Hi! We sell drawing kits for children of four to eight, and parents keep asking for something that shows how to draw without a screen. I'd like a small tabletop robot toy that draws with a real felt pen. The child puts in a picture card and presses start, and it draws the picture on a loose sheet in front of it, stroke by stroke, while it talks. No camera, no app. It should be a round character with a face and two ears. We expect to sell 100,000 a year.

The picture area should be 90 mm wide and 70 mm deep; an oval is fine. It must take our washable pens (90 mm long, 5 g, 10 mm thick down to a short cone 28 mm above the tip), which children swap themselves. They need 0.2 N on the nib and splay above 0.5 N. Between strokes the nib must clear the paper by 3 mm. Our cards are 54 mm wide and 0.4 mm thick, with eight code marks 5.8 mm apart along the lower edge. Keep the body under 125 mm across and 155 mm high, and the whole toy under 550 g. It runs on one 3.7 V rechargeable cell, draws 5 W at most, charges by USB-C and should play for an hour. Start and pause must be easy to find without looking; it also needs power and repeat. Whatever sticks out of the body has to come off and go back on by hand, so that it fits our box. It will get knocked off 75 cm tables, and it has to pass EN 71-1 for over-threes, with the battery out of reach without a tool.

A contract toy maker will build it. They mould plastics and assemble by hand. Their moulds take three side slides at most, and the line has screwdrivers and glue but no welding.

# The design

**What the pen asks for**

Heights are from the table, and distances ahead are from the body's axis. Three loads settle the design: 0.2 to 0.5 N on the nib, the drag of nib and joints on the drive, and a 75 cm fall. The toy must also not tip. The soles' front edge lies 19 mm ahead of the axis. Some 38 g of arms and pen, all taken at the far edge of the picture, make 0.373 N × 141 mm = 53 mN·m. The other 425 g or so, centred near the axis, make 79 mN·m against it.

**Moving a pen over loose paper**

1. *Two arms that meet at the pen (a five-bar linkage).* A gantry would need a beam of 90 mm plus its carriage over the paper. It would hide the drawing, and its belts would have to come apart for the box. A single jointed arm needs a 41 g motor at its elbow and a five-core plug in the part that comes off. With two arms both motors stay in the body, each forearm weighs about 5 g, and no wire leaves the shell.

2. *Shoulders 44 mm apart.* The motors' mounting ears are 42 mm long, which leaves 2 mm between them.

3. *88.5 mm from shoulder to elbow, 110 mm from elbow to pen.* Each shoulder swings 25° forward and 45° back. This covers an oval of 100 × 80 mm centred 120 mm ahead. The tightest place is near 45 mm to the side and 137 mm ahead, where the far shoulder uses 24.4° of its 25°.

4. *Curved arms.* A straight arm would point 50° forward, and 75° at full swing, so its slot would run round under the face. Instead a short lever leaves by the side, and the arm bends forward outside the shell.

**Lifting the pen without a wire in the arms**

5. *The arms' whole drive tilts.* Both motors hang from a cradle hinged 21 mm behind the axis. A lifter at the pen would need wiring through the removable arms. Raising the drive level would take the full 8 mm of travel at the motors. Tilting takes 2.2 mm at a cam 42 mm from the hinge, because the pen is 156 mm from it.

6. *Weight presses the nib.* I estimate 49 mN·m at the hinge, so 49 / 156 = 0.31 N at the nib. To draw, the cam drops 2° further and leaves the cradle resting on the pen, so no spring needs setting.

7. *A third motor of the same type turns the cam.* It lifts 49 / 42 = 1.2 N at an eccentricity of 4 mm, which is 5 mN·m. The motor gives 20 mN·m at speed.

**Shoulders: torque and bearings**

8. *Geared 5 V steppers, 28 mm can, 1:64.* They give 34 mN·m at a crawl and 20 at 50°/s. A straight line between these gives 28 at 20°/s. I estimate the drag at 20 to 28 mN·m, so the robot draws at 20°/s and keeps 50°/s for moves with the pen up. At the worst place there is no margin.

9. *Two bearings to each lever.* The gearbox bush is the lower one, and a 6 mm journal in a cover above is the upper one. The cover floats 0.25 mm on its screws, so it centres on the levers before it is tightened and doesn't bend the shafts.

10. *No encoders.* At power-up the levers run forward against posts on the cradle and the motors slip.

**Joints a child can handle**

11. *Arm coupling.* Each arm's plug goes into a slit socket on the lever, and a collar screwed on by hand closes the jaws. The two slits are 2 and 3 mm wide, so no arm goes in upside down.

12. *Elbows.* Two 17 mm discs lie on each other, with an acetal pin and a wave washer. The washer's 2 N at about 8 mm radius resists 16 mN·m of rocking; I estimate that drawing asks for 12.

13. *Pen joint.* The right forearm snaps into the left one's hub by two hooks. The pen is pushed through both onto a conical seat, which sets the nib's height. A silicone ring holds it there with about 3 N.

**Body, cards and power**

14. *Two ABS shells with 2.4 mm walls, parted at the arm slots.* The head can therefore close round levers that are already fitted. Four screws from below hold tray and head; the cell lies behind them.

15. *Cards.* Eight reflective infrared sensors at 5.8 mm pitch read the marks, each through its own window. Ribs hold the card close to the rear wall.

16. *One 18650 cell, 1,800 mAh.* 1.8 Ah × 3.7 V / 5 W = 1.3 h. The cell's socket is the only three-way one of its series, so the cell can't be plugged in past its fuse.

17. *Leads.* Three motor leads and one each for cell, supply, buttons, reader and speaker. Slits in the board tray hold the supply lead and those of the two shoulder motors. A wall on the cradle keeps fingers in the slots off the motor leads.

**Making, at 100,000 a year**

- Shells, face, buttons, frames, tray, cradle, cover, levers, collars, arms, forearms and pen sleeve: injection-moulded ABS, generally with 0.7° draft. Where mould halves shut along a slope, as at the arm slots' ends, it leans 3°.
- Inner frame: the most demanding mould, with three slides, which is the maker's limit.
- Cam and elbow pins: moulded acetal, because they slide.
- Pen grip: moulded silicone. Soles and cell pad: die-cut rubber and foam.
- Boards: four, in FR4.
- Bought: steppers, cell, speaker, switches, connectors, hinge pins, wave washers, pen, and 36 screws in three sizes.

**Assembly**

1. Screw two motors under the cradle, press on the levers, fit the cover.
2. Screw the third motor to the inner frame, press on the cam, hinge the cradle on its pins.
3. Put port board and cell in the lower shell and screw the frame over them.
4. Load buttons, button board and speaker into the upturned head. Screw face and reader board to the head frame, and that into the head.
5. Set the tray with its main board on the towers. With the head tipped back, plug in all seven leads from above.
6. Close the head, drive four screws from below, stick on the soles.
7. Fit collars, arms, forearms, sleeve with grip, and pen.

For service, the same four screws open the head, and the main board lies face up.

**Check against the brief**

- Picture area 90 × 70 mm: met, an oval of 100 × 80. A rectangle of 90 × 70 would not fit.
- Nib force 0.2 to 0.5 N: estimated at 0.3 to 0.36 N; to be tested.
- 3 mm clearance: at the near edge the tilt alone gives 101 mm × tan 3° = 5.3 mm. I expect 3.6 mm after sag; to be tested.
- Pen and cards: sizes met, with a 10.2 mm bore and a 55.4 mm slot. Swapping the pen is still open: a push against the grip's 3 N or so can reach the paper through the nib, which splays above 0.5 N. Either the grip must be softer, or the hub must be held up meanwhile and the instructions must show it.
- Body: met, 110.6 mm across and 137.8 mm high over the large button.
- Mass: met. 466 g is specified, which is my sum of the pieces. Leads and the boards' components come on top, and 550 − 466 = 84 g is left for them. A sample still needs weighing.
- 5 W and one hour: to be tested; on paper 1.3 h at full draw. USB-C charging: provided for, to be tested.
- Controls: met. Start and pause share a 24.5 × 24 mm button that stands 0.8 mm proud. Power and repeat have an oval one of 8.6 × 11 mm each.
- Talking while it draws: provided for by a 28 mm speaker of 0.5 W; its loudness over the motors is to be tested.
- Everything that sticks out comes off by hand: missed in part. Arms and collars do, but the levers' sockets stay at least 15 mm outside the shell on each side, so the box must allow for them. Question to the buyer: does your box have that room? If not, the levers must end inside the shell and hold the arms by a catch worked from outside, with slots no larger than now; the sag at the pen must then be checked again. The model below doesn't have this change yet: its sockets are still outside the shell. A left arm still fits the right lever, where it bends backwards, so the left arm has one sunk dot on top and the right arm two. The instructions must show the single dot on the right as one faces the toy.
- Battery behind a tool: met, by the four screws that close the shells.
- Three slides, no welding: met.
- 75 cm fall: to be tested.
- EN 71-1: missed as yet, because the lift can squeeze a finger in the arm slots too hard (see the weak spots). The rest is to be tested.

Weak spots:

- The drawing torque has no margin at worst, and a motor that slips stays lost until the next homing. Before release the drag must be measured, and then lowered or the drawing slowed: at 10°/s the same straight line gives 31 mN·m.
- The arm slots are open. A swinging lever pushes a finger with about 1 N (34 mN·m at 35 mm). The cam, near the top of its lift, can press up with about 9 N at the slot's front (34 / (4 × cos 33°) = 10 N, × 42 / 46), and harder nearer the hinge. The model below can't be released as it is: its cam sits rigidly on the motor's shaft, and the lift must give way at about 2 N at the cam, which still carries the 1.2 N it needs. A spring or a slipping clutch between the two has to be worked out, with room for it in the inner frame and a way to home the cam again after it has given way. The squeeze, above all nearer the hinge, has to be tested along the whole slot.
- Gear backlash is left to the firmware. Its size at the pen, and how much of it the firmware can take up, have yet to be worked out.

design.py (build123d, millimetres) builds the pieces and their assembly, and ends with product, the parts list, where each made piece names the folder of its shop programs. Its other words: bodies: what moves as one, the first standing still; joins: how the copies of a body hold; joints: a tree, each at 0 in the pose drawn; holds_by: the pair that keeps a setting, or hand, or load; flexible: thin and springy; stops: copies that meet at the end of a range; loops: pins that close a linkage; followers: pushed along until they touch; cables: drawn only; order: each copy with the way it comes from, and how far; show: about six seconds of the product at work; limbs: a latch, tab or flap that bends as part of its piece; yearly: how many are made in a year; spec: the ratings, loads, sizes and flows of such a product; drives: what moves each axis; tools: tool points with their payload. Part 1 of 2:

FILE: design.py
"""Five-bar pen-drawing robot toy: two geared steppers swing the arms, a third tips their cradle to lift the pen."""
import functools
import math

from build123d import *


UP = (Align.CENTER, Align.CENTER, Align.MIN)
DOWN = (Align.CENTER, Align.CENTER, Align.MAX)
CUT = Mode.SUBTRACT
DRAFT = 0.7
SLOPE = math.tan(math.radians(DRAFT))
SHUT_OFF = 3  # lean of the edges along which a mould's halves shut on each other
SHUT_SLOPE = math.tan(math.radians(SHUT_OFF))
PLAY = 0.2  # on the diameter of moulded journals
FINE_PLAY = 0.1  # at the elbows, the pen joint and the motors' pilots, where the line would show more
PLATE = 2  # wall of the inner mouldings
LEAD_IN = 0.3
PLAIN_PIN = 6  # the deepest hole without draft
FAR = 70  # beyond the body on every side

# Thread-forming screws: diameter, length, head, pilot hole, clearance hole, boss
SMALL_D, SMALL_L, SMALL_HEAD, SMALL_PILOT, SMALL_CLEAR, SMALL_BOSS = 2.2, 6.5, 4.2, 1.75, 2.4, 4.6
CASE_D, CASE_L, CASE_HEAD, CASE_PILOT, CASE_CLEAR, CASE_BOSS = 2.6, 10, 4.9, 2.1, 2.9, 5.4
MOUNT_D, MOUNT_L, MOUNT_HEAD, MOUNT_PILOT, MOUNT_BOSS = 3, 7, 5.5, 2.3, 6
MOUNT_FLANGE, MOUNT_PITCH, MOUNT_H = 6.6, 1.1, 6.3  # the flange spans the motor's 4.2 mm holes

# Body: a figure of revolution, as (radius, height) from its widest line
WALL = 2.4
BODY_R, WAIST_Z, CROWN_Z = 55.3, 66, 137
DOME = [(BODY_R, WAIST_Z), (55, 79), (54.2, 92), (52.9, 101), (50.6, 109.5), (47.1, 117), (42, 124), (33, 130.4), (20, 135.1), (0, CROWN_Z)]
BELLY = [(36, 5), (46.5, 10.3), (51.3, 17), (53.3, 25), (54.4, 37), (55, 51), (BODY_R, WAIST_Z)]
CROTCH_Z, CROTCH_RISE, HEM_R = 6.2, 0.23, 3  # the belly ends in a shallow V above the feet
FOOT_X, FOOT_W, FOOT_L, FOOT_R, FOOT_H, FOOT_BLEND = 20.5, 60, 68, 14, 21, 1.5
SOLE_Z, SOLE_W, SOLE_L, SOLE_T = 0.5, 30, 38, 1
SEAM_Z = 67.5  # head and lower shell part at the arm slots
LIP_Y, LIP_T, LIP_H = 35, 1.1, 2.2
SLOT_FRONT, SLOT_LOW, SLOT_HIGH, SLOT_R = -25, 49.5, 69.5, 1.8
SLOT_BACK = 32

# Face opening, as (y, z) seen from the side
CHIN, JAW, CHEEK, TEMPLE = (-58, 67.2), (-34.8, 73.4), (-31.3, 82.8), (-26.2, 91.3)
HOOD = [TEMPLE, (-25.7, 108), (-23.8, 122), (-20, 133), (-16, 141)]
HOOD_R, CHIN_R = 1.4, 1.7
FACE_GAP, FACE_WALL = 0.15, 2
FACE_TUCK = [(51.7, 62), (52.4, 71)]
FACE_EDGE = [(-60, 63.2), (-31.5, 70.5), (-22.6, 89), (-22.2, 108), (-21, 121), (-17.9, 132), (-15, 139), (-60, 139)]  # flange behind the rims
FACE_SCREW_X, FACE_SCREW_Z = 10, 100

EAR_Y, EAR_T, EAR_EDGE, EAR_BLEND, EAR_WALL = -2.5, 5.6, 1, 0.8, 1.6
EAR_X, EAR_Z, EAR_R = 40, 128.7, 8.6
EAR_IN, EAR_OUT, EAR_ROOT = 22, 2.5, 104  # lean of the inner and outer edge, and where they start

BUTTON_Y, BUTTON_PROUD, BUTTON_EDGE = -1.5, 0.8, 0.6
BIG_W, BIG_L, BIG_R = 24.5, 24, 8.5
OVAL_X, OVAL_W, OVAL_L, OVAL_TOP, OVAL_TILT = 22, 8.6, 11, 135.5, 14
BUTTON_WALL, BUTTON_GAP, BUTTON_SEAT, BUTTON_FLANGE, BUTTON_STEM, BUTTON_TRAVEL = 1.3, 0.2, 129.5, 1.2, 3, 0.25
BUTTON_INSIDE_R = 0.7  # between the large cap's wall and its crown
BUTTON_FREE = 0.4  # above the flange, so that no stack of tolerances holds a switch down
BUTTON_LOW = BUTTON_SEAT - BUTTON_FREE - BUTTON_FLANGE

CARD_Y, CARD_SLOT_W, CARD_SLOT_T, CARD_WALL, CARD_GUIDE_Z = 22.5, 55.4, 2.4, 1.6, 122  # takes a 54 mm card
CARD_GAP, CARD_RIB_TOP = 0.55, 115  # ribs hold a 0.4 mm card 1.05 to 1.3 from the sensors
SPEAKER_Y, SPEAKER_Z, GRILLE_HOLE, GRILLE_PITCH = 48.4, 84, 2.2, 3.6
PORT_W, PORT_H, LAMP_X, LAMP_D = 13, 7, 9.5, 2  # admits a USB-C plug's 12.35 x 6.5 body
PORT_FLOOR_Y, PORT_FLOOR_T, USB_W, USB_H = 49.2, 1, 9.4, 3.7  # the recess's floor closes round a USB-C socket's 8.94 x 3.26 shell

# Linkage
SHOULDER_X, SHOULDER_Y, ARM_Z = 22, 10, 57.6
LEVER_ANGLE = -18
ELBOW_OUT, ELBOW_AHEAD = 75, 47  # the elbow, along and across the lever
BEND_AT, BEND_R = 62, 19
FOREARM = 110
LINK_W, LINK_T, ARM_EDGE, FOREARM_EDGE, LINK_LOW_R = 10, 5.2, 1.7, 1.1, 0.8
LINK_WALL, ARM_ROOF, LINK_RIB, LINK_GAP = 1.6, 2.6, 1.2, 0.1  # cored from below
LEVEL = LINK_T + LINK_GAP
SWING_FORWARD, SWING_BACK = 25, 45
ELBOW_D, ELBOW_EDGE, CAP_D, CAP_T = 17, 0.4, 14.4, 1.3
CAP_FLAT = 0.4  # off the cap's rim, so that the gate's scar clears the link that turns round it
JOURNAL_D, SEAT_DEPTH, SEAT_FLAT, HEAD_ROOM, CAP_FREE = 6, 1.6, 2.4, 2, 0.25
WAVE_IN, WAVE_OUT, WAVE_T, WAVE_FREE, WAVE_FITTED, WAVES = 10, 13, 0.1, 0.95, 0.65, 3  # 2 N hold an elbow shut against 16 N mm; drawing asks 12
LEVER_HUB_D, LEVER_HUB_TOP, LEVER_TOP, LEVER_POCKETS = 11, 3.6, 6.8, 5

# Arm coupling, along the lever
COLLAR_AT, COLLAR_D, COLLAR_BIG_L, COLLAR_SMALL_D, COLLAR_L, COLLAR_MOUTH = 47.5, 19, 8, 16, 14.2, 16
FLANGE_AT, FLANGE_D, SHOULDER_D = 48, 15, 12.8
BLEND = [(-0.2, 11.4, 8.4, 4), (0.5, 10.4, 6.2, 2.4), (2.2, 9.6, 4.9, 1.8)]  # the arm flares into its shoulder: distance from it, width, height, corner
NOTCH_W, NOTCH_DEPTH, NOTCH_TURN = 1.2, 0.8, 35  # in the shoulder's rim
MARK_D, MARK_DEPTH, MARK_PITCH = 2.4, 0.4, 5  # sunk dots on top of the arms, one on the left and two on the right
CONE_AT, CONE_END, CONE_D, CONE_TIP_D = 50, 57.5, 14.4, 13
JAW_SLITS, SLIT_FLARE, FLARE_L = {-1: 2, 1: 3}, 0.5, 1.2  # narrow above and wide below, so that no arm goes in upside down
KEY_L, KEY_POINT, KEY_TIP = 6, 1.8, 0.6
TAKE_UP = 0.8  # the collar is drawn finger tight; it has so much left for tolerance and wear, and then stops on the flange
PLUG_D, PLUG_BORE, PLUG_TIGHT = 8.6, 5.4, 0.04
THREAD_AT, THREAD_LEAD, THREAD_R, THREAD_W, THREAD_ARC, KEYWAY_R = 55, 6, 6, 0.8, 70, 6.95  # two-start locking thread
THREAD_SLACK = 9  # degrees of play in the thread; the collar is turned through them until its flanks bear
COLLAR_TURN = 360 * TAKE_UP / THREAD_LEAD / 2  # keeps the collar's segments off the thread's flats through all of the take-up

# Pen joint
HUB_D, HUB_LOW, HUB_EDGE, TOP_BORE = 20.6, 48.3, 1.5, 10.5
WINDOW_R, WINDOW_OUT, WINDOW_W, WINDOW_TURN = 6.3, 8.4, 6.2, -12
HUB_BORE, LEDGE_Z, BARB, BARB_H, HOOK_FREE, HUB_POCKET = 13, 54, 0.3, 1.5, 0.15, 17.6
HOOK_TIP_W, HOOK_MARGIN = 5.2, 0.3  # a hook's width at its end
SLEEVE_D, SLEEVE_TIP_D, SLEEVE_LOW = 13.4, 12.6, 25.5
PEN_BORE, SLEEVE_FLOOR, GRIP_ROOM, GRIP_T, GRIP_H, GRIP_RIB, GRIP_SQUEEZE = 10.3, 1.4, 14.4, 1.5, 2.5, 2.4, 0.35
PEN_D, PEN_L, PEN_SHOULDER, PEN_SEAM, PEN_END_D, NIB_D, NIB_L = 10, 90.4, 87.2, 85.6, 7.3, 3.1, 4.4
PEN_NOSE = [(2.3, NIB_L), (2.4, 9.8), (3.5, 11.6), (3.6, 16.6), (4.4, 16.8), (4.6, 27), (PEN_D / 2, 28)]
SLEEVE_FLAT = 8.4  # from the axis to the flat that takes the sleeve's gate, 0.6 clear of the hub's mouth
PEN_MOUTH = 9.4  # the sleeve narrows to this, and seats the cone at the end of the pen's barrel

# Geared stepper 28 mm, 1:64
CAN_D, CAN_H, CAN_OFFSET, MOTOR_PITCH, MOTOR_W, MOTOR_EAR_W, MOTOR_EAR_T, MOTOR_HOLE = 28, 19, 8, 35, 42, 7, 0.8, 4.2
MOTOR_BOSS, MOTOR_BOSS_H, SHAFT_D, SHAFT_L, FLATS, FLATS_L, WIRE_BOX_W, WIRE_BOX_OUT, WIRE_DOWN = 9, 1.5, 5, 10, 2.95, 6, 14.6, 17, 15  # the flats are 2.9 to 3 across
CRUSH_GAP, CRUSH_D, CRUSH_PITCH = 2.8, 0.7, 2.4  # ribs in the bores on these flats; they grip the thinnest shaft by 0.1

# Cradle and pen lift
CRADLE_R, CRADLE_Z = 51.5, 48
CRADLE_FRONT, CRADLE_BACK, NOSE_W, NOSE_Y, SKIRT_H = -20.5, 26.5, 14, -24, 2.5
GUARD_W, GUARD_TOP, DRIVER_ROOM = 84, 66, 9
COVER_Z, COVER_FLOAT, HOME_POST_OUT, BACK_POST_OUT, OVERRUN = 61.5, 0.5, 20, 14, 1.5
HINGE_X, HINGE_Y, HINGE_Z, HINGE_D, HINGE_L, LUG_T, LUG_R, LUG_GAP = 36, 21, 42, 3, 8, 3.9, 4, 0.2
HINGE_PLAY, HINGE_TIGHT = 0.15, 0.03
LIFT_Y, LIFT_Z, CAM_R, CAM_OFFSET, LIFT_ANGLE, DROP_ANGLE = -28, 38, 7.5, 4, 3, 2
CAM_DROP, CAM_LIFT = 22, 33  # the eccentric lies level when the cradle does, and turns down and up from there
FINGER_ANGLE, FINGER_W, KEEPER_GAP, PIER_WALL = 30, 3, 0.4, 1.5

# Inside the shells
FRAME_Z, FRAME_SCREWS, CAN_DIP = 26.4, [(36, -25), (35.5, 30.5)], 0.6
FRAME_OUTLINE = [(22.5, LIFT_Y), (26, -25.5), (32, -29), (39, -29), (41.5, -24), (41.5, 26), (37.5, 34), (32, 34), (31, 24.5)]
TOWERS, TOWER_Z, TOWER_D, WELL_D, LEG_D, LEG_BORE = [(25, -33.5), (25, 33.5)], 70, 9.4, 5.8, 7.2, 4.4
CELL_D, CELL_L, CELL_Y, CELL_Z, SADDLE_X = 18.6, 69, 12, 15, 20  # 18650 with its protection board
BAY_D, BAY_L, BAY_STOP_W, BAY_STOP_TOP = 19.2, 71, 14, 18  # takes such packs up to 19 x 70
PAD_L, PAD_W, PAD_R, PAD_T = 50, 10, 1, 3
TRAY_R, TRAY_BACK, FENCE_R, FENCE_FRONT, FENCE_BACK, FENCE_H, FENCE_T = 49.8, 41, 48, -21.8, 29.2, 9, 1.2
CUP_D, CUP_H = 12.4, 2.5
LEAD_FRONT, LEAD_BACK, LEAD_X, LEAD_SLIT, LEAD_GATE = -24, 33, 14.5, 1.2, 16  # slits in the tray that hold the leads from below, and the gates to them
DECK_Z, DECK_R, DECK_FRONT, DECK_BACK, DECK_SCREWS = 105, 46.5, -41.5, 39.5, [(39, -13), (38, 11)]
TAB_W, TAB_H, GUIDE_ROOT_R, GUIDE_FLOOR_R = 11, 8.5, 1, 0.8
SPEAKER_D, SPEAKER_H, SPEAKER_RIM, SPEAKER_RIM_T = 28, 5, 2, 1.1
SWITCH_W, SWITCH_H, SWITCH_BODY_H, SWITCH_KNOB = 6, 5, 3.5, 3.5

# Circuit boards, each in its own plane
BOARD_T = 1.6
MAIN_W, MAIN_L, MAIN_Y, MAIN_Z, MAIN_HOLE = 74, 46, 4, 77, (33, 19)
KEYS_W, KEYS_L, KEYS_Z, KEYS_HOLE_X = 67, 13, 120.4, 30.3
READER_Y, READER_Z, READER_HOLE_X, READER_PITCH, READER_BITS = 26.3, 111.2, 30.4, 5.8, 8
SENSOR_WINDOW_W, SENSOR_WINDOW_H = 4.4, 5.2
READER_OUTLINE = [(33.5, -3.8), (33.5, 3.2), (26, 10)]
PORT_Y, PORT_Z, PORT_HOLE = 36, 18, (13, 4.5)
PORT_OUTLINE = [(17, -13), (17, 8), (8, 12)]
PORT_AXIS = PORT_Z + BOARD_T + 1.6
PH, XH = (2, 3.9, 4.5, 6, 8), (2.5, 4.9, 5.8, 7, 9.8)  # JST sockets: pitch, length beyond the end pins, width, height, height with the plug in
MOTOR_PLUGS = {"left": (18, -18.5), "lift": (0, -18.5), "right": (-18, -18.5)}
MAIN_PLUGS = {"supply": (24, 19), "keys": (12, 19), "reader": (-8, 19), "speaker": (-23, 19)}
PORT_PLUGS = {"cell": (11, -6), "supply": (-11.5, -6.5)}  # the cell's is the only three-way XH, so its lead can't be plugged in past the fuse
KEYS_PLUG, READER_PLUG = (12, 0), (0, 6.4)
CORE_D, CORE_PITCH = 1, 1.15


def both_sides(*points):
    return [(side * x, *rest) for x, *rest in points for side in (1, -1)]


def symmetric(points):
    """A whole outline from its half at +x."""
    return [*points, *[(-x, y) for x, y in reversed(points)]]


def turned(x, y, angle):
    c, s = math.cos(math.radians(angle)), math.sin(math.radians(angle))
    return x * c - y * s, x * s + y * c


def from_shoulder(along, beside, swing=0):
    x, y = turned(along, beside, LEVER_ANGLE + swing)
    return SHOULDER_X + x, SHOULDER_Y + y


ELBOW_X, ELBOW_Y = from_shoulder(ELBOW_OUT, -ELBOW_AHEAD)
PEN_Y = ELBOW_Y - math.sqrt(FOREARM**2 - ELBOW_X**2)
FOREARM_ANGLE = math.degrees(math.atan2(ELBOW_Y - PEN_Y, ELBOW_X))
HOME_POST = from_shoulder(HOME_POST_OUT, -(LINK_W + CASE_BOSS) / 2 - 0.1, -SWING_FORWARD - OVERRUN)
BACK_POST = from_shoulder(BACK_POST_OUT, (LINK_W + CASE_BOSS) / 2 + 0.1, SWING_BACK + OVERRUN)
COVER_SCREWS = both_sides(HOME_POST, BACK_POST)
MOTOR_SCREWS = both_sides(*[(SHOULDER_X + side * MOTOR_PITCH / 2, SHOULDER_Y - CAN_OFFSET) for side in (1, -1)])
MAIN_SCREWS = both_sides(*[(MAIN_HOLE[0], MAIN_Y + side * MAIN_HOLE[1]) for side in (1, -1)])
PORT_SCREWS = both_sides((PORT_HOLE[0], PORT_Y + PORT_HOLE[1]))
CAM_Y = LIFT_Y + SHAFT_L - FLATS_L / 2
FOLLOWER_Z = LIFT_Z + CAM_R
FINGER_L = (LIFT_Z - FRAME_Z - PLATE - FINGER_W / 2) / math.sin(math.radians(CAM_DROP + OVERRUN + FINGER_ANGLE))
SWITCH_TOP = KEYS_Z + BOARD_T + SWITCH_H
TRAY_TOP = TOWER_Z + PLATE
LEG_FLOOR = TOWER_Z + CASE_L
SENSORS = [(k - (READER_BITS - 1) / 2) * READER_PITCH for k in range(READER_BITS)]


# Features that the mouldings share

def peg(d, root, tip, mode=Mode.ADD):
    """A round post or core pin along z: d across at its tip, and drafted from its root."""
    radii = d / 2 + abs(tip - root) * SLOPE, d / 2
    with Locations((0, 0, min(root, tip))):
        Cone(*(radii if root < tip else radii[::-1]), abs(tip - root), align=UP, mode=mode)


def fin(w, l, root, tip, mode=Mode.ADD, slope=SLOPE):
    """A rib or core blade along z: w by l at its tip, and drafted from its root."""
    grow = abs(tip - root) * slope
    with Locations(Location((0, 0, root), (90 if root < tip else -90, 0, 0))):
        Wedge(w + 2 * grow, abs(tip - root), l + 2 * grow, grow, grow, w + grow, l + grow, align=(Align.CENTER, Align.MIN, Align.CENTER), mode=mode)


def pilot(d, mouth, end):
    """A hole along z with a lead-in at its mouth; a deep one narrows inward, for draft."""
    depth = abs(end - mouth)
    with Locations(Location((0, 0, mouth), (0 if mouth < end else 180, 0, 0))):
        if depth > PLAIN_PIN:
            Cone(d / 2 + 0.03, d / 2 + 0.03 - 0.8 * SLOPE * depth, depth, align=UP, mode=CUT)
        else:
            Cylinder(d / 2, depth, align=UP, mode=CUT)
        Cone(d / 2 + LEAD_IN, d / 2, LEAD_IN, align=UP, mode=CUT)


def ring(points, arc=360, turn=0):
    """A solid of revolution about z from (radius, height) corners; an arc of it is centred on the direction turn."""
    with BuildPart(mode=Mode.PRIVATE) as solid:
        with BuildSketch(Plane.XZ.rotated((0, 0, turn - arc / 2))):
            Polygon(*points, align=None)
        revolve(axis=Axis.Z, revolution_arc=arc)
    return solid.part


def across(points):
    """A prism through the whole body from side to side, from (y, z) corners."""
    with BuildPart(mode=Mode.PRIVATE) as solid:
        with BuildSketch(Plane.YZ):
            Polygon(*points, align=None)
        extrude(amount=2 * FAR, both=True)
    return solid.part


# The skin

def inset_curve(points, tangents, inset):
    """Points of a smooth profile with the given end tangents, moved inward."""
    curve = Edge.make_spline([Vector(*p) for p in points], [Vector(*t) for t in tangents])
    places = [curve.param_at_point(p) for p in points]
    return [(r - inset * curve.tangent_at(u).Y, z + inset * curve.tangent_at(u).X) for (r, z), u in zip(points, places)]


DOME_TANGENTS = [(-0.015, 1), (-1, 0)]
BELLY_TANGENTS = [(1, 0.3), (0.015, 1)]


@functools.cache
def dome(inset=0, chin=False):
    """The head, solid; with chin, its lower end tucks in as the face does."""
    points = inset_curve(DOME, DOME_TANGENTS, inset)
    if chin:
        points = [(r - inset + WALL + FACE_GAP, z) for r, z in FACE_TUCK] + points[1:]
    points[-1] = (0, CROWN_Z - inset)
    with BuildPart(mode=Mode.PRIVATE) as solid:
        with BuildSketch(Plane.XZ.rotated((0, 0, 80))):
            with BuildLine():
                Spline(*points, tangents=[(0.1, 1), DOME_TANGENTS[1]] if chin else DOME_TANGENTS)
                Polyline(points[-1], (0, points[0][1]), points[0])
            make_face()
        revolve(axis=Axis.Z)
    return solid.part


def foot(inset):
    with BuildPart(mode=Mode.PRIVATE) as solid:
        with BuildSketch(Plane.XY.offset(SOLE_Z + inset)):
            SlotOverall(FOOT_L - 2 * inset, FOOT_W - 2 * inset, rotation=90)
        extrude(amount=FOOT_H - inset)
        fillet(solid.edges().group_by(Axis.Z)[0], FOOT_R - inset)
    return solid.part


@functools.cache
def belly(inset=0):
    """The lower body with its two feet, solid, to above the jaw."""
    points = inset_curve(BELLY, BELLY_TANGENTS, inset)
    top = (points[-1][0] + (0.15 if inset else -0.15), JAW[1] + 3)
    low = CROTCH_Z + inset
    with BuildPart(mode=Mode.PRIVATE) as solid:
        with BuildSketch(Plane.XZ.rotated((0, 0, 80))):
            with BuildLine():
                Spline(*points, tangents=BELLY_TANGENTS, tangent_scalars=(1, 1))
                Polyline(points[-1], top, (0, top[1]), (0, points[0][1]), points[0])
            make_face()
        revolve(axis=Axis.Z)
        with BuildSketch(Plane.XZ) as crotch:
            Polygon((0, low), (FAR, low + FAR * CROTCH_RISE), (FAR, 2 * FAR), (-FAR, 2 * FAR), (-FAR, low + FAR * CROTCH_RISE), align=None)
            fillet(crotch.vertices().sort_by(Axis.Y)[0], FOOT_W - inset)
        extrude(amount=FAR, both=True, mode=Mode.INTERSECT)
        fillet(solid.edges().filter_by(lambda e: e.bounding_box().max.Z < FOOT_H + inset and math.hypot((e @ 0.5).X, (e @ 0.5).Y) > FOOT_W / 2), max(HEM_R - inset, WALL / 2))
        with Locations(*both_sides((FOOT_X, 0))):
            add(foot(inset))
        fillet(solid.edges(Select.NEW), FOOT_BLEND + inset)
    return solid.part


def below_seam():
    return across([(FAR, -1), (FAR, SEAM_Z), (SLOT_FRONT, SEAM_Z), JAW, CHIN, (CHIN[0], -1)])


def arm_slots():
    lean = (SEAM_Z - SLOT_LOW) * SHUT_SLOPE
    with BuildPart(mode=Mode.PRIVATE) as solid:
        with BuildSketch(Plane.YZ) as window:
            Polygon((SLOT_FRONT + lean, SLOT_LOW), (SLOT_BACK - lean, SLOT_LOW), (SLOT_BACK, SEAM_Z), (SLOT_BACK, SLOT_HIGH), (SLOT_FRONT, SLOT_HIGH), (SLOT_FRONT, SEAM_Z), align=None)
            fillet(window.vertices().filter_by(lambda v: abs(v.Y - SEAM_Z) > 0.1), SLOT_R)
        extrude(amount=2 * FAR, both=True)
    return solid.part


def lip(gap):
    """The lower shell's locating lip round the back; with a gap, its rebate in the head."""
    inner = BODY_R - WALL - 4 * gap
    arc = 2 * math.degrees(math.acos((LIP_Y - 2 * gap) / BODY_R))
    outer = BODY_R - WALL + LIP_T + gap
    return ring([(inner + 0.06, SEAM_Z - 1), (outer + 0.05, SEAM_Z - 1), (outer, SEAM_Z + LIP_H + gap), (inner + 0.12, SEAM_Z + LIP_H + gap)], arc, 90)


def on_skin(edge, skin):
    return skin.shells()[0].distance_to(edge @ 0.5) < 0.01


def port_openings():
    """Through the back wall, for the charging plug and its lamp."""
    with BuildPart(mode=Mode.PRIVATE) as solid:
        with BuildSketch(Plane.XZ.offset(-BODY_R - WALL)):
            with Locations((0, PORT_AXIS)):
                RectangleRounded(PORT_W + 0.3, PORT_H + 0.3, 2.5)
                with Locations((LAMP_X, 0)):
                    Circle(LAMP_D / 2 + 0.1)
        extrude(amount=BODY_R + WALL - PORT_FLOOR_Y, taper=DRAFT)
        with BuildSketch(Plane.XZ.offset(-PORT_FLOOR_Y)):
            with Locations((0, PORT_AXIS)):
                RectangleRounded(USB_W, USB_H, 1.2)
                with Locations((LAMP_X, 0)):
                    Circle(LAMP_D / 2 - 0.05)
        extrude(amount=PORT_FLOOR_T + 0.5)
    return solid.part


def make_lower_shell():
    with BuildPart() as inside:
        with Locations(*both_sides(*TOWERS)):  # towers for the four deep screws; they carry the board tray and the head
            peg(TOWER_D, 0, TOWER_Z)
        chamfer(inside.edges().group_by(Axis.Z)[-1], LEAD_IN)
        with Locations(*both_sides(*FRAME_SCREWS)):
            peg(CASE_BOSS, 0, FRAME_Z)
            pilot(CASE_PILOT, FRAME_Z, FRAME_Z - CASE_L - 1)
        with Locations(*PORT_SCREWS):
            peg(SMALL_BOSS, 0, PORT_Z)
            pilot(SMALL_PILOT, PORT_Z, PORT_Z - SMALL_L + 1)
        with Locations((0, PORT_Y + PORT_OUTLINE[0][1] + 1.5)):  # rest for the port board's inner edge
            fin(10, 1.4, 0, PORT_Z)
        with Locations(*both_sides((SADDLE_X, CELL_Y))):  # saddles for the cell
            fin(1.4, BAY_D + 2.4, 0, CELL_Z - 3)
        with Locations(Location((0, CELL_Y, CELL_Z + (BAY_D - CELL_D) / 2), (0, 90, 0))):
            Cylinder(BAY_D / 2, CELL_L, mode=CUT)
        with Locations(*both_sides((BAY_L / 2 + 0.7, CELL_Y))):  # the cell's end stops, each braced to the wall by two ribs against a drop
            fin(1.4, BAY_STOP_W, 0, BAY_STOP_TOP)
        with Locations(*both_sides(((BAY_L / 2 + 0.7 + BODY_R) / 2, CELL_Y))):
            with GridLocations(0, BAY_STOP_W - 4, 1, 2):
                fin(BODY_R - BAY_L / 2 - 0.7, 1.2, 0, BAY_STOP_TOP)
        with Locations((0, PORT_FLOOR_Y - PORT_FLOOR_T + 0.1 + WALL)):  # holds the port's recess
            fin(PORT_W + 2.6, 2 * WALL, 0, PORT_AXIS + PORT_H / 2 + 1.4)
        add(belly(WALL / 2), mode=Mode.INTERSECT)
    with BuildPart() as shell:
        add(belly())
        add(below_seam(), mode=Mode.INTERSECT)
        fillet(shell.edges().filter_by(lambda e: (e @ 0.5).Y < JAW[0] - 1 and e.bounding_box().min.Z > WAIST_Z + 0.5), CHIN_R)
        add(belly(WALL), mode=CUT)
        add(arm_slots(), mode=CUT)
        add(lip(0))
        add(inside.part)
        with Locations(*both_sides(*TOWERS)):
            peg(WELL_D, 0, TOWER_Z - PLATE, CUT)
            Cylinder(CASE_CLEAR / 2, TOWER_Z + 1, align=UP, mode=CUT)
        with BuildSketch(Plane.XY.offset(SOLE_T)):  # recesses for the rubber soles
            with Locations(*both_sides((FOOT_X, 0))):
                SlotOverall(SOLE_L + 0.6, SOLE_W + 0.6, rotation=90)
        extrude(amount=-SOLE_T, mode=CUT)
        add(port_openings(), mode=CUT)
    return shell.part


def ear(inset):
    """The ear at +x, down into the head; with an inset, the pocket that cores it from below."""
    r, half = EAR_R - inset, EAR_T / 2 - inset
    (ax, az), (bx, bz) = turned(-r, 0, -EAR_IN), turned(r, 0, EAR_OUT)
    a, b = (EAR_X + ax, EAR_Z + az), (EAR_X + bx, EAR_Z + bz)
    inner_foot = (a[0] - (a[1] - EAR_ROOT) * math.tan(math.radians(EAR_OUT if inset else EAR_IN)), EAR_ROOT)
    outer_foot = (b[0] + (b[1] - EAR_ROOT) * math.tan(math.radians(EAR_OUT)), EAR_ROOT)
    grow = (CROWN_Z + 1 - EAR_ROOT) * SLOPE
    with BuildPart(mode=Mode.PRIVATE) as solid:
        with BuildSketch(Plane.XZ.offset(-EAR_Y)):
            with BuildLine():
                Polyline(a, inner_foot, outer_foot, b)
                ThreePointArc(b, (EAR_X, EAR_Z + r), a)
            make_face()
        extrude(amount=EAR_T, both=True)
        add(across([(EAR_Y - half - grow, EAR_ROOT - 1), (EAR_Y + half + grow, EAR_ROOT - 1), (EAR_Y + half, CROWN_Z + 1), (EAR_Y - half, CROWN_Z + 1)]), mode=Mode.INTERSECT)
        if not inset:
            fillet(solid.edges().filter_by(lambda e: (e @ 0.5).Z > EAR_ROOT + 1 and abs((e @ 0.5).Y - EAR_Y) > half - 0.1), EAR_EDGE)
    return solid.part


def button_prism(big, grow, root, tip):
    """A button's outline, grown all round at its tip and drafted from its root."""
    with BuildPart(mode=Mode.PRIVATE) as solid:
        for z, more in ((root, grow + abs(tip - root) * SLOPE), (tip, grow)):
            with BuildSketch(Plane.XY.offset(z)):
                if big:
                    RectangleRounded(BIG_W + 2 * more, BIG_L + 2 * more, BIG_R + more)
                else:
                    Ellipse(OVAL_W / 2 + more, OVAL_L / 2 + more)
        loft(ruled=True)
    return solid.part


BUTTONS = [(True, 0), (False, OVAL_X), (False, -OVAL_X)]
GRILLE = [(0, 0)] + [turned(k * GRILLE_PITCH, 0, 60 * i / k) for k in (1, 2, 3) for i in range(6 * k)]


def speaker_rail():
    """The rail at +x that takes the speaker's rim from below."""
    low, groove = SPEAKER_Z - SPEAKER_D / 4, SPEAKER_RIM_T + 0.2
    with BuildPart(mode=Mode.PRIVATE) as rail:
        with Locations((SPEAKER_D / 2 + 0.2, SPEAKER_Y + 2.4)):
            fin(3.2, 10, DECK_Z + 8, low)
        with BuildSketch(Plane.XZ.offset(-SPEAKER_Y)):
            with Locations((0, SPEAKER_Z)):
                Circle(SPEAKER_D / 2 + 0.1)
            Polygon((0, SPEAKER_Z), (0, low - 1), (SPEAKER_D / 2 + 0.3, low - 1), (SPEAKER_D / 2 + 0.1, SPEAKER_Z), align=None)
        extrude(amount=groove, mode=CUT)
    return rail.part


def card_slot():
    with BuildPart(mode=Mode.PRIVATE) as solid:
        with Locations((0, CARD_Y)):
            fin(CARD_SLOT_W, CARD_SLOT_T, CROWN_Z, CARD_GUIDE_Z)
    return solid.part


def grille_holes():
    with BuildPart(mode=Mode.PRIVATE) as solid:
        with Locations(Plane.XZ.offset(-SPEAKER_Y) * Location((0, SPEAKER_Z))):
            with Locations(*GRILLE):
                peg(GRILLE_HOLE, -10, 0)
    return solid.part


def make_head_shell():
    with BuildPart() as inside:
        for big, x in BUTTONS:  # button guides
            with Locations((x, BUTTON_Y)):
                add(button_prism(big, BUTTON_GAP + BUTTON_WALL, CROWN_Z, BUTTON_SEAT))
        with Locations(*both_sides((KEYS_HOLE_X, BUTTON_Y))):
            peg(SMALL_BOSS, CROWN_Z, KEYS_Z + BOARD_T)
            pilot(SMALL_PILOT, KEYS_Z + BOARD_T, KEYS_Z + SMALL_L + 1)
        with Locations(*both_sides(*DECK_SCREWS)):
            peg(CASE_BOSS, CROWN_Z, DECK_Z + PLATE)
            pilot(CASE_PILOT, DECK_Z + PLATE, DECK_Z + CASE_L + 4)
        with Locations((0, CARD_Y)):  # throat of the card slot
            fin(CARD_SLOT_W + 2 * CARD_WALL, CARD_SLOT_T + 2 * CARD_WALL, CROWN_Z, CARD_GUIDE_Z + 0.5)
        add([speaker_rail(), mirror(speaker_rail(), Plane.YZ, mode=Mode.PRIVATE)])
        add(dome(WALL / 2), mode=Mode.INTERSECT)
    with BuildPart() as shell:
        add(dome())
        with BuildSketch(Plane.YZ):
            with BuildLine():
                Polyline(HOOD[-1], (FAR, HOOD[-1][1]), (FAR, SEAM_Z), (SLOT_FRONT, SEAM_Z), JAW)
                ThreePointArc(JAW, CHEEK, TEMPLE)
                Spline(*HOOD)
            make_face()
        extrude(amount=FAR, both=True, mode=Mode.INTERSECT)
        fillet(shell.edges().filter_by(lambda e: (e @ 0.5).Y < HOOD[-1][0] and (e @ 0.5).Z > JAW[1] + 1 and on_skin(e, dome())), HOOD_R)
        ears = [ear(0), mirror(ear(0), Plane.YZ, mode=Mode.PRIVATE)]
        add(ears)
        fillet(shell.edges().filter_by(lambda e: abs((e @ 0.5).Y - EAR_Y) < EAR_T and any(on_skin(e, one) for one in ears) and on_skin(e, dome())), EAR_BLEND)
        add(dome(WALL), mode=CUT)
        add(arm_slots(), mode=CUT)
        add(lip(0.15), mode=CUT)
        add(inside.part)
        add([ear(EAR_WALL), mirror(ear(EAR_WALL), Plane.YZ, mode=Mode.PRIVATE)], mode=CUT)
        for big, x in BUTTONS:
            with Locations((x, BUTTON_Y)):
                add(button_prism(big, BUTTON_GAP, BUTTON_SEAT - 1, CROWN_Z + 1), mode=CUT)
        add([card_slot(), grille_holes()], mode=CUT)
    return shell.part


def make_face_plate():
    outer = WALL + FACE_GAP
    with BuildPart() as bosses:
        with Locations(Plane.XZ):
            with Locations(*both_sides((FACE_SCREW_X, FACE_SCREW_Z))):
                peg(SMALL_BOSS, BODY_R, -DECK_FRONT)
                pilot(SMALL_PILOT, -DECK_FRONT, SMALL_L - 0.5 - DECK_FRONT)
        add(dome(outer + FACE_WALL / 2, True), mode=Mode.INTERSECT)
    with BuildPart() as face:
        add(dome(outer, True))
        add(across(FACE_EDGE), mode=Mode.INTERSECT)
        add(dome(outer + FACE_WALL, True), mode=CUT)
        add(bosses.part)
    return face.part


def button(big, crown):
    """A hollow cap under its crown, with a flange that the head traps and a stem that presses the switch."""
    low = BUTTON_LOW
    with BuildPart(mode=Mode.PRIVATE) as hollow:
        add(button_prism(big, -BUTTON_WALL, low - 1, CROWN_Z + 2))
        add(crown.moved(Location((0, 0, -BUTTON_WALL - 0.3))), mode=Mode.INTERSECT)
        if big:
            fillet(hollow.faces().sort_by(Axis.Z)[-1].outer_wire().edges(), BUTTON_INSIDE_R)
        peg(BUTTON_STEM * (1 if big else 0.7), CROWN_Z + 2, low - 2, CUT)
    with BuildPart(mode=Mode.PRIVATE) as cap:
        add(button_prism(big, 0, low, CROWN_Z + 2))
        add(crown, mode=Mode.INTERSECT)
        fillet(cap.faces().sort_by(Axis.Z)[-1].outer_wire().edges(), BUTTON_EDGE)
        add(button_prism(big, BUTTON_WALL, low, low + BUTTON_FLANGE))
        add(hollow.part, mode=CUT)
        peg(BUTTON_STEM * (1 if big else 0.7), low + 1, SWITCH_TOP)
    return cap.part


def make_large_button():
    radius = 105  # of its crown, as the head's
    with BuildPart() as crown:
        with Locations((0, -BUTTON_Y, CROWN_Z + BUTTON_PROUD - radius)):
            Sphere(radius, rotation=(90, 0, 0))
    return button(True, crown.part)


def make_small_button():
    radius = 60
    with BuildPart() as crown:
        with Locations(Location((0, 0, OVAL_TOP), (0, OVAL_TILT, 0))):
            with Locations((0, 0, -radius)):
                Sphere(radius, rotation=(90, 0, 0))
    return button(False, crown.part)


def make_sole():
    with BuildPart() as sole:
        with BuildSketch():
            SlotOverall(SOLE_L, SOLE_W, rotation=90)
        extrude(amount=SOLE_T)
    return sole.part


# The arms: each link lies along x, with z = 0 at its mid-thickness

def solid_bar(path, edge):
    with BuildPart(mode=Mode.PRIVATE) as bar:
        with BuildSketch(Plane(path @ 0, x_dir=Vector(0, 0, 1).cross(path % 0), z_dir=path % 0)) as section:
            Rectangle(LINK_W, LINK_T)
            fillet(section.vertices().group_by(Axis.Y)[-1], edge)
            fillet(section.vertices().group_by(Axis.Y)[0], LINK_LOW_R)
        sweep(path=path)
    return bar.part


def link_bar(path, start, end, edge, roof=LINK_WALL):
    """A bar along a path, cored from below by two channels between the distances start and end."""
    channel = (LINK_W - 2 * LINK_WALL - LINK_RIB) / 2
    cored = path.trim(start / path.length, end / path.length)
    depth = LINK_T - roof
    with BuildPart(mode=Mode.PRIVATE) as cores:
        with BuildSketch(Plane(cored @ 0, x_dir=Vector(0, 0, 1).cross(cored % 0), z_dir=cored % 0)) as channels:
            with Locations(*both_sides(((LINK_RIB + channel) / 2, depth - LINK_T / 2))):
                Trapezoid(channel + 0.1, depth + 1, 88, align=(Align.CENTER, Align.MAX))
            fillet(channels.vertices().group_by(Axis.Y)[-1], 0.8)
        sweep(path=cored)
        for at, inward in ((cored @ 0, cored % 0), (cored @ 1, -(cored % 1))):
            split(bisect_by=Plane(at + 0.3 * inward, z_dir=inward - Vector(0, 0, 3 * SLOPE)))
    with BuildPart(mode=Mode.PRIVATE) as bar:
        add(solid_bar(path, edge))
        add(cores.part, mode=CUT)
    return bar.part


def elbow_disc(upper):
    """An upper disc turns on the elbow pin and sinks its cap and wave washer; a lower one bears it on a greased land, seats and clocks the pin and sinks its screw."""
    half, groove_in, groove_out = LINK_T / 2, JOURNAL_D / 2 + LINK_WALL, ELBOW_D / 2 - LINK_WALL
    roof = half - LINK_WALL - (CAP_T + WAVE_FITTED if upper else 0)
    with BuildPart(mode=Mode.PRIVATE) as disc:
        Cylinder(ELBOW_D / 2, LINK_T)
        chamfer(disc.edges().group_by(Axis.Z)[-1], ELBOW_EDGE if upper else LINK_GAP)
        chamfer(disc.edges().group_by(Axis.Z)[0], LINK_GAP if upper else ELBOW_EDGE)
        if not upper:
            add(ring([(groove_out, half), (ELBOW_D / 2 - 0.2, half), (ELBOW_D / 2 - 0.3, half + LINK_GAP), (groove_out + 0.1, half + LINK_GAP)]))
    with BuildPart(mode=Mode.PRIVATE) as hollows:
        add(ring([(groove_in, -half), (groove_out, -half), (groove_out - 0.1, roof), (groove_in + 0.1, roof)]))
        if upper:
            bore, floor, seat = (JOURNAL_D + FINE_PLAY) / 2, half - CAP_T - CAP_FREE, half - CAP_T - WAVE_FITTED
            add(ring([(0, -half), (bore, -half), (bore, floor - LEAD_IN), (bore + LEAD_IN, floor), ((CAP_D + PLAY) / 2, floor), ((CAP_D + PLAY) / 2, half), (0, half)]))
            add(ring([(WAVE_IN / 2 - 0.15, seat), (WAVE_OUT / 2 + 0.15, seat), (WAVE_OUT / 2 + 0.25, floor), (WAVE_IN / 2 - 0.35, floor)]))
        else:
            with BuildSketch(Plane.XY.offset(half)):
                Circle(JOURNAL_D / 2 + 0.03)
                with Locations((SEAT_FLAT + 0.03, 0)):
                    Rectangle(JOURNAL_D, JOURNAL_D, align=(Align.MIN, Align.CENTER), mode=CUT)
            extrude(amount=-SEAT_DEPTH)
            Cylinder(SMALL_CLEAR / 2, LINK_T)
            peg(SMALL_HEAD + 0.6, -half, HEAD_ROOM - half)
    return disc.part, hollows.part


def add_elbow(upper):
    disc, hollows = elbow_disc(upper)
    add(disc)
    add(hollows, mode=CUT)


def make_elbow_pin():
    """Its tip stands on z = 0, in the lower link's seat."""
    neck = SEAT_DEPTH + LEVEL - CAP_T
    with BuildPart() as pin:
        Cylinder(JOURNAL_D / 2, neck, align=UP)
        chamfer(pin.edges().group_by(Axis.Z)[0], LEAD_IN)
        with Locations((SEAT_FLAT, 0, 0)):
            Box(JOURNAL_D, JOURNAL_D, SEAT_DEPTH + LINK_GAP, align=(Align.MIN, Align.CENTER, Align.MIN), mode=CUT)
        with Locations((0, 0, neck)):
            Cylinder(CAP_D / 2, CAP_T, align=UP)
        split(bisect_by=Plane.YZ.offset(CAP_D / 2 - CAP_FLAT), keep=Keep.BOTTOM)
        fillet(pin.edges().group_by(Axis.Z)[-1], 0.2)
        pilot(SMALL_PILOT, 0, neck)
    return pin.part


def thread_turn(start, arc, play, reach):
    """One start of the locking thread about z, over arc degrees from the angle start; at angle 0 it lies at THREAD_AT."""
    height = THREAD_AT + THREAD_LEAD * start / 360
    path = Edge.make_helix(THREAD_LEAD, THREAD_LEAD * arc / 360, THREAD_R, (0, 0, height))
    half, root = THREAD_W / 2 - play, THREAD_R + play
    flare = (reach - root) * math.tan(math.radians(40))
    with BuildPart(mode=Mode.PRIVATE) as thread:
        with BuildSketch(Plane.XZ):
            Polygon((root, height - half), (reach, height - half - flare), (reach, height + half + flare), (root, height + half), align=None)
        sweep(path=path, is_frenet=True)
    return thread.part.rotate(Axis.Z, start)


ALONG = Location((0, 0, 0), (0, 90, 0))  # lays a coupling's z along the lever


def flatted_bore(low, high):
    """Slips over the motor's shaft."""
    with BuildPart(mode=Mode.PRIVATE) as bore:
        with BuildSketch(Plane.XY.offset(low)):
            Circle((SHAFT_D + FINE_PLAY) / 2)
            Rectangle(2 * SHAFT_D, FLATS + PLAY, mode=Mode.INTERSECT)
        extrude(amount=high - low, taper=0.55)
        with GridLocations(CRUSH_PITCH, CRUSH_GAP + CRUSH_D, 2, 2):
            add(ring([(0, low + 0.4), (0.1, low + 0.4), (CRUSH_D / 2, low + 1.6), (CRUSH_D / 2, high), (0, high)]), mode=CUT)
    return bore.part


def key_shape(side, profile, inner, outer):
    """A key or slit on one side of a coupling's axis, from (half width, distance along the lever) corners, between two radii."""
    with BuildPart(mode=Mode.PRIVATE) as solid:
        with BuildSketch(Plane.YZ.offset(side * inner)):
            Polygon(*symmetric(profile), align=None)
        extrude(amount=outer - inner, dir=(side, 0, 0))
    return solid.part

def make_lever():
    low, shoulder = CRADLE_Z + PLATE + 0.3 - ARM_Z, CRADLE_Z + SHAFT_L - FLATS_L - ARM_Z
    inner, rib = LINK_W - 2 * LINK_WALL, LINK_RIB / math.sqrt(2)
    with BuildPart() as socket:  # slit cone with a two-start thread
        add(ring([(0, FLANGE_AT), (FLANGE_D / 2 - LEAD_IN, FLANGE_AT + 0.5), (FLANGE_D / 2, FLANGE_AT + 0.5 + LEAD_IN), (FLANGE_D / 2, CONE_AT), (CONE_D / 2, CONE_AT), (CONE_TIP_D / 2, CONE_END),
                  (PLUG_D / 2 + 0.4, CONE_END), (PLUG_D / 2, CONE_END - 0.4), (PLUG_D / 2 - 0.08, CONE_AT), (0, CONE_AT)]))
        for turn in (0, 180):
            for start in range(-180, 240, 85):
                add(thread_turn(start, 85, 0, CONE_D / 2).rotate(Axis.Z, turn + COLLAR_TURN + THREAD_SLACK), mode=CUT)
        with BuildSketch(Plane.XY.offset(CONE_AT + 0.5)):
            Polygon((0, THREAD_R - 0.05), (CONE_D / 2, THREAD_R - 0.25), (0, CONE_D), (-CONE_D / 2, THREAD_R - 0.25), align=None)  # flats at the mould's parting
            mirror(about=Plane.XZ)
        extrude(amount=COLLAR_L, mode=CUT)
        for side, slit in JAW_SLITS.items():
            add(key_shape(side, [(slit / 2, CONE_AT + 0.5), (slit / 2, CONE_END - FLARE_L), (slit / 2 + SLIT_FLARE, CONE_END)], 0, FLANGE_D), mode=CUT)
    with BuildPart() as lever:
        add(solid_bar(Wire([Edge.make_line((0, 0), (FLANGE_AT + 1, 0))]), FOREARM_EDGE))
        with BuildSketch(Plane.XY.offset(-LINK_T / 2)) as pockets:  # diagonal ribs, since the pen's weight twists the lever
            for k in range(LEVER_POCKETS):
                with Locations(Location((LEVER_HUB_D / 2 + 1 + (k + 1) * inner, 0), 180 * k)):
                    Polygon((rib - inner, -inner / 2), (inner - rib, -inner / 2), (0, inner / 2 - rib), align=None)
            fillet(pockets.vertices(), 0.5)
        extrude(amount=LINK_T - LINK_WALL, taper=2 * DRAFT, mode=CUT)
        peg(LEVER_HUB_D - 0.2, 0, low)  # hub and upper journal
        peg(LEVER_HUB_D - 0.2 + 2 * SLOPE * (-low - LEVER_HUB_TOP), 0, LEVER_HUB_TOP)
        with Locations((0, 0, LEVER_HUB_TOP)):
            Cylinder(JOURNAL_D / 2, LEVER_TOP - LEVER_HUB_TOP, align=UP)
        chamfer(lever.edges().group_by(Axis.Z)[-1], 0.4)
        peg(JOURNAL_D / 2, LEVER_TOP, LEVER_HUB_TOP - 1.4, CUT)
        add(ring([(0, low), (SHAFT_D / 2 + 0.5, low), (SHAFT_D / 2 + 0.1, shoulder), (0, shoulder)]), mode=CUT)
        add(flatted_bore(shoulder, shoulder + FLATS_L), mode=CUT)
        with Locations(ALONG):
            add(socket.part)
    return lever.part


def make_collar():
    """About z, at its place along the lever; two thread segments draw its cone onto the lever's jaws."""
    step, end, mouth_end = COLLAR_AT + COLLAR_BIG_L, COLLAR_AT + COLLAR_L, CONE_AT + TAKE_UP
    cone = lambda z: (CONE_D + (CONE_TIP_D - CONE_D) * (z - CONE_AT) / (CONE_END - CONE_AT)) / 2 - 0.015
    with BuildPart() as collar:
        with BuildSketch(Plane.XZ) as section:
            Polygon((COLLAR_MOUTH / 2, COLLAR_AT), (COLLAR_D / 2, COLLAR_AT), (COLLAR_D / 2 - 0.1, step), (COLLAR_SMALL_D / 2 + 0.05, step), (COLLAR_SMALL_D / 2 - 0.03, end),
                    (cone(CONE_END) + 0.08, end), (cone(CONE_END), CONE_END), (cone(mouth_end), mouth_end), (COLLAR_MOUTH / 2 - 0.1, mouth_end), align=None)
            fillet(section.vertices().filter_by(lambda v: abs(v.Y - step) < 0.01).sort_by(Axis.X)[-1], 0.8)
            fillet(section.vertices().filter_by(lambda v: abs(v.Y - step) < 0.01).sort_by(Axis.X)[0], 0.4)
            fillet(section.vertices().group_by(Axis.Y)[-1].sort_by(Axis.X)[-1], 0.3)
        revolve(axis=Axis.Z)
        with PolarLocations(0, 2):
            add(ring([(THREAD_R, THREAD_AT - 1.8), (KEYWAY_R - 0.1, THREAD_AT - 1.8), (KEYWAY_R, end), (THREAD_R, end)], THREAD_ARC + 4), mode=CUT)
            add(thread_turn(-THREAD_ARC / 2, THREAD_ARC, 0.08, KEYWAY_R + 0.3))
    return collar.part


def curved_arm(upper):
    """From the lever's socket round to the elbow; the left one, which lies above its forearm, bends toward -y."""
    side = -1 if upper else 1
    start, elbow = COLLAR_AT + COLLAR_L, (ELBOW_OUT, side * ELBOW_AHEAD)
    with BuildLine(mode=Mode.PRIVATE) as line:
        Line((start - 1, 0), (BEND_AT, 0))
        bend = JernArc((BEND_AT, 0), (1, 0), BEND_R, side * 90)
        TangentArc(bend @ 1, elbow, tangent=bend % 1)
    path = line.wire().trim(0, 1 - (ELBOW_D / 2 - 2.5) / line.wire().length)  # ends inside the elbow's rim
    with BuildPart() as plug:  # its pointed keys find the socket's slits from 12 degrees off
        tight = (PLUG_D + PLUG_TIGHT) / 2
        add(ring([(0, start - LINK_WALL), (PLUG_BORE / 2 - 0.12, start - LINK_WALL), (PLUG_BORE / 2, CONE_AT + 0.5), (tight - 0.5, CONE_AT + 0.5), (tight - 0.07, CONE_AT + 1), (tight, CONE_END),
                  (SHOULDER_D / 2, CONE_END), (SHOULDER_D / 2, start - 0.6), (SHOULDER_D / 2 - 0.6, start), (0, start)]))
        for way, slit in JAW_SLITS.items():
            half, tip = (slit - FINE_PLAY) / 2, CONE_END - KEY_L
            add(key_shape(way, [(KEY_TIP / 2, tip), (half, tip + KEY_POINT), (half, CONE_END)], PLUG_D / 2 - 0.6, PLUG_D / 2 + 1.4))
    with BuildPart() as arm:
        for out, *size in BLEND:
            with BuildSketch(Plane.YZ.offset(start + out)):
                RectangleRounded(*size)
        loft()
        add(link_bar(path, 7, path.length - 3, ARM_EDGE, ARM_ROOF))
        with Locations(ALONG):
            add(plug.part)
        beside, floor = turned(0, SHOULDER_D / 2 - NOTCH_DEPTH, side * NOTCH_TURN)
        with Locations((start, beside)):
            fin(2 * NOTCH_W, NOTCH_W, SHOULDER_D, floor, CUT)
        with Locations(*[(BEND_AT + BEND_R, side * (BEND_R + k * MARK_PITCH)) for k in range(1 if upper else 2)]):
            peg(MARK_D, LINK_T / 2 + 0.1, LINK_T / 2 - MARK_DEPTH, CUT)
        with Locations(elbow):
            add_elbow(upper)
    return arm.part


def make_left_arm():
    return curved_arm(True)


def make_right_arm():
    return curved_arm(False)


def forearm_bar():
    """From just inside the hub's rim to the elbow, with the pen's axis at the origin."""
    return link_bar(Wire([Edge.make_line((HUB_D / 2 - 1.5, 0), (FOREARM, 0))]), 2.5, FOREARM - (HUB_D + ELBOW_D) / 2 + 1, FOREARM_EDGE)


def make_left_forearm():
    z = ARM_Z - LEVEL
    low, ledge, top, r = HUB_LOW - z, LEDGE_Z - z, 2 * LEVEL - LINK_T / 2, HUB_D / 2
    groove = HUB_BORE / 2 + 1.2
    with BuildPart() as forearm:
        with BuildSketch(Plane.XZ) as hub:
            Polygon((0, low), (r - 0.05, low), (r + 0.03, 0), (r - 0.06, top - LINK_GAP), (r - 0.2, top), (0, top), align=None)
            fillet(hub.vertices().group_by(Axis.Y)[0].sort_by(Axis.X)[-1], 0.7)
        revolve(axis=Axis.Z)
        add(forearm_bar())
        add(ring([(0, low), (HUB_POCKET / 2 + LEAD_IN, low), (HUB_POCKET / 2 + 0.05, low + 1.4), (HUB_POCKET / 2, ledge), (HUB_BORE / 2, ledge), (HUB_BORE / 2 + 0.06, top - 0.6), (HUB_BORE / 2 + 0.5, top), (0, top)]), mode=CUT)
        add(ring([(groove + 0.1, ledge + LINK_WALL), (groove + 1.2, ledge + LINK_WALL), (groove + 1.3, top), (groove, top)]), mode=CUT)
        with Locations((FOREARM, 0)):
            add_elbow(False)
    return forearm.part


HOOK_TURN = WINDOW_TURN - (180 - FOREARM_ANGLE)
HOOK_Z = LEDGE_Z - HOOK_FREE - ARM_Z - LEVEL
HOOK_END = HOOK_Z - BARB_H


def strip(points, width, turn, tip=None):
    """A strip of a ring, on the side turn, that narrows downward to width; with tip, its edges lean in further under the hub, to that width at the hooks' end."""
    heights = [z for _, z in points]
    with BuildPart(mode=Mode.PRIVATE) as solid:
        add(ring(points, 150))
        fin(2 * HUB_D, width, max(heights) + 1, min(heights) - 1, Mode.INTERSECT)
        if tip:
            fin(2 * HUB_D, tip, LINK_T, HOOK_END, Mode.INTERSECT, SHUT_SLOPE)
    return solid.part.rotate(Axis.Z, turn)


def hook_window(turn):
    """The window through which the mould forms a hook's catch."""
    half, outer = LINK_T / 2, WINDOW_OUT - 0.08
    section = [(WINDOW_R + 0.1, HOOK_Z), (outer + (HOOK_Z + half) * SHUT_SLOPE, HOOK_Z), (outer, -half), (WINDOW_OUT, half + 1), (WINDOW_R - 0.02, half + 1)]
    return strip(section, WINDOW_W, turn, HOOK_TIP_W + HOOK_MARGIN)


def pen_bore():
    """Narrowest at mid-thickness, where the mould's halves meet flat."""
    r = TOP_BORE / 2
    return ring([(0, HOOK_END), (r + 0.11, HOOK_END), (r, 0), (r + 0.13, LINK_T / 2), (0, LINK_T / 2)])


def make_right_forearm():
    half, r, end = LINK_T / 2, HUB_D / 2, HOOK_END
    journal = (HUB_BORE - FINE_PLAY) / 2
    with BuildPart() as forearm:
        with BuildSketch(Plane.XZ) as hub:
            Polygon((0, -half), (r - 0.03, -half), (r, 0), (r - 0.03, half), (0, half), align=None)
            fillet(hub.vertices().group_by(Axis.Y)[-1].sort_by(Axis.X)[-1], HUB_EDGE)
        revolve(axis=Axis.Z)
        add(forearm_bar())
        for turn in (HOOK_TURN, HOOK_TURN + 180):  # two journal shells and two snap hooks
            add(strip([(4, end), (journal - 0.35, end), (journal - 0.05, end + 0.5), (journal + 0.03, -half), (4, -half)], WINDOW_W, turn + 90))
            add(strip([(4, end), (journal - 0.1, end), (HUB_BORE / 2 + BARB, HOOK_Z - 0.4), (HUB_BORE / 2 + BARB, HOOK_Z), (WINDOW_R + 0.15, HOOK_Z), (WINDOW_R + 0.15, -half), (4, -half)], WINDOW_W, turn, HOOK_TIP_W))
            add(hook_window(turn), mode=CUT)
        add(pen_bore(), mode=CUT)
        with Locations((FOREARM, 0)):
            add_elbow(True)
    return forearm.part


def make_pen_sleeve():
    """The pen is pushed down onto a conical seat, which sets the nib's height and centres it."""
    plug, floor = HUB_POCKET / 2 - 0.06, HUB_LOW + SLEEVE_FLOOR
    (r0, z0), (r1, z1) = PEN_NOSE[-2:]
    seat = [(r, z0 + (r - r0) * (z1 - z0) / (r1 - r0)) for r in (PEN_BORE / 2 - 0.05, PEN_MOUTH / 2 + 0.02)]
    with BuildPart() as sleeve:
        with BuildSketch(Plane.XZ) as section:
            Polygon(*seat, (PEN_MOUTH / 2, SLEEVE_LOW), (SLEEVE_TIP_D / 2, SLEEVE_LOW), (SLEEVE_D / 2, HUB_LOW), (plug + 0.06, HUB_LOW), (plug, LEDGE_Z - LEAD_IN), (plug - LEAD_IN, LEDGE_Z),
                    (GRIP_ROOM / 2 + 0.2, LEDGE_Z), (GRIP_ROOM / 2, floor + GRIP_H), (GRIP_ROOM / 2, floor), (PEN_BORE / 2 + 0.2, floor), align=None)
            fillet(section.vertices().group_by(Axis.Y)[0].sort_by(Axis.X)[-1], 0.7)
        revolve(axis=Axis.Z)
        with BuildSketch(Plane.XZ):
            Polygon((SLEEVE_FLAT, HUB_LOW), (HUB_D, HUB_LOW), (HUB_D, LEDGE_Z), (SLEEVE_FLAT - 0.06, LEDGE_Z), align=None)
        extrude(amount=HUB_D, both=True, mode=CUT)
    return sleeve.part


def make_pen_grip():
    """A soft ring, shut in between sleeve and hooks, whose three ribs centre the pen and hold it with about 3 N."""
    outer = GRIP_ROOM / 2 + 0.05
    with BuildPart() as grip:
        with BuildSketch():
            Circle(outer)
            Circle(outer - GRIP_T, mode=CUT)
        extrude(amount=GRIP_H)
        with PolarLocations(PEN_D / 2 - GRIP_SQUEEZE + GRIP_RIB / 2, 3):
            add(ring([(0, 0), (GRIP_RIB / 2, 0), (GRIP_RIB / 2, GRIP_H - 0.6), (GRIP_RIB / 2 - 0.6, GRIP_H), (0, GRIP_H)]))
    return grip.part


def make_pen():
    r = PEN_D / 2
    with BuildPart() as pen:
        with BuildSketch(Plane.XZ) as section:
            Polygon((0, NIB_L), *PEN_NOSE, (r, PEN_SEAM - 0.1), (r - 0.15, PEN_SEAM), (r, PEN_SEAM + 0.1), (r, PEN_SHOULDER), (PEN_END_D / 2, PEN_SHOULDER), (PEN_END_D / 2, PEN_L), (0, PEN_L), align=None)
            fillet([section.vertices().filter_by(lambda v: abs(v.Y - z) < 0.01).sort_by(Axis.X)[-1] for z in (PEN_SHOULDER, PEN_L)], 0.6)
        revolve(axis=Axis.Z)
    return pen.part


def make_nib():
    with BuildPart() as nib:
        with BuildSketch(Plane.XZ):
            with BuildLine():
                Polyline((NIB_D / 2, NIB_L), (0, NIB_L), (0, 0), (0.2, 0))
                TangentArc((NIB_D / 2, NIB_L), (0.2, 0), tangent=(0, -1))
            make_face()
        revolve(axis=Axis.Z)
    return nib.part


# The drive: none of it is seen but the cradle's edge

def hinge_lug(x, root, bore):
    """A round-ended lug that stands on, or hangs from, the level root."""
    tip = HINGE_Z + math.copysign(LUG_R, HINGE_Z - root)
    grow = abs(HINGE_Z - root) * SLOPE * 2
    with BuildPart(mode=Mode.PRIVATE) as lug:
        with BuildSketch(Plane.YZ.offset(x)):
            with BuildLine():
                Polyline((HINGE_Y - LUG_R, HINGE_Z), (HINGE_Y - LUG_R - grow, root), (HINGE_Y + LUG_R + grow, root), (HINGE_Y + LUG_R, HINGE_Z))
                ThreePointArc((HINGE_Y + LUG_R, HINGE_Z), (HINGE_Y, tip), (HINGE_Y - LUG_R, HINGE_Z))
            make_face()
        extrude(amount=LUG_T, both=True)
        with Locations((x, HINGE_Y)):
            fin(LUG_T - 0.1, 3 * LUG_R, root, tip + math.copysign(0.1, tip - root), Mode.INTERSECT)
        with Locations(Location((x, HINGE_Y, HINGE_Z), (0, math.copysign(90, x), 0))):
            pilot(bore, LUG_T / 2 + 0.05, -LUG_T)
    return lug.part
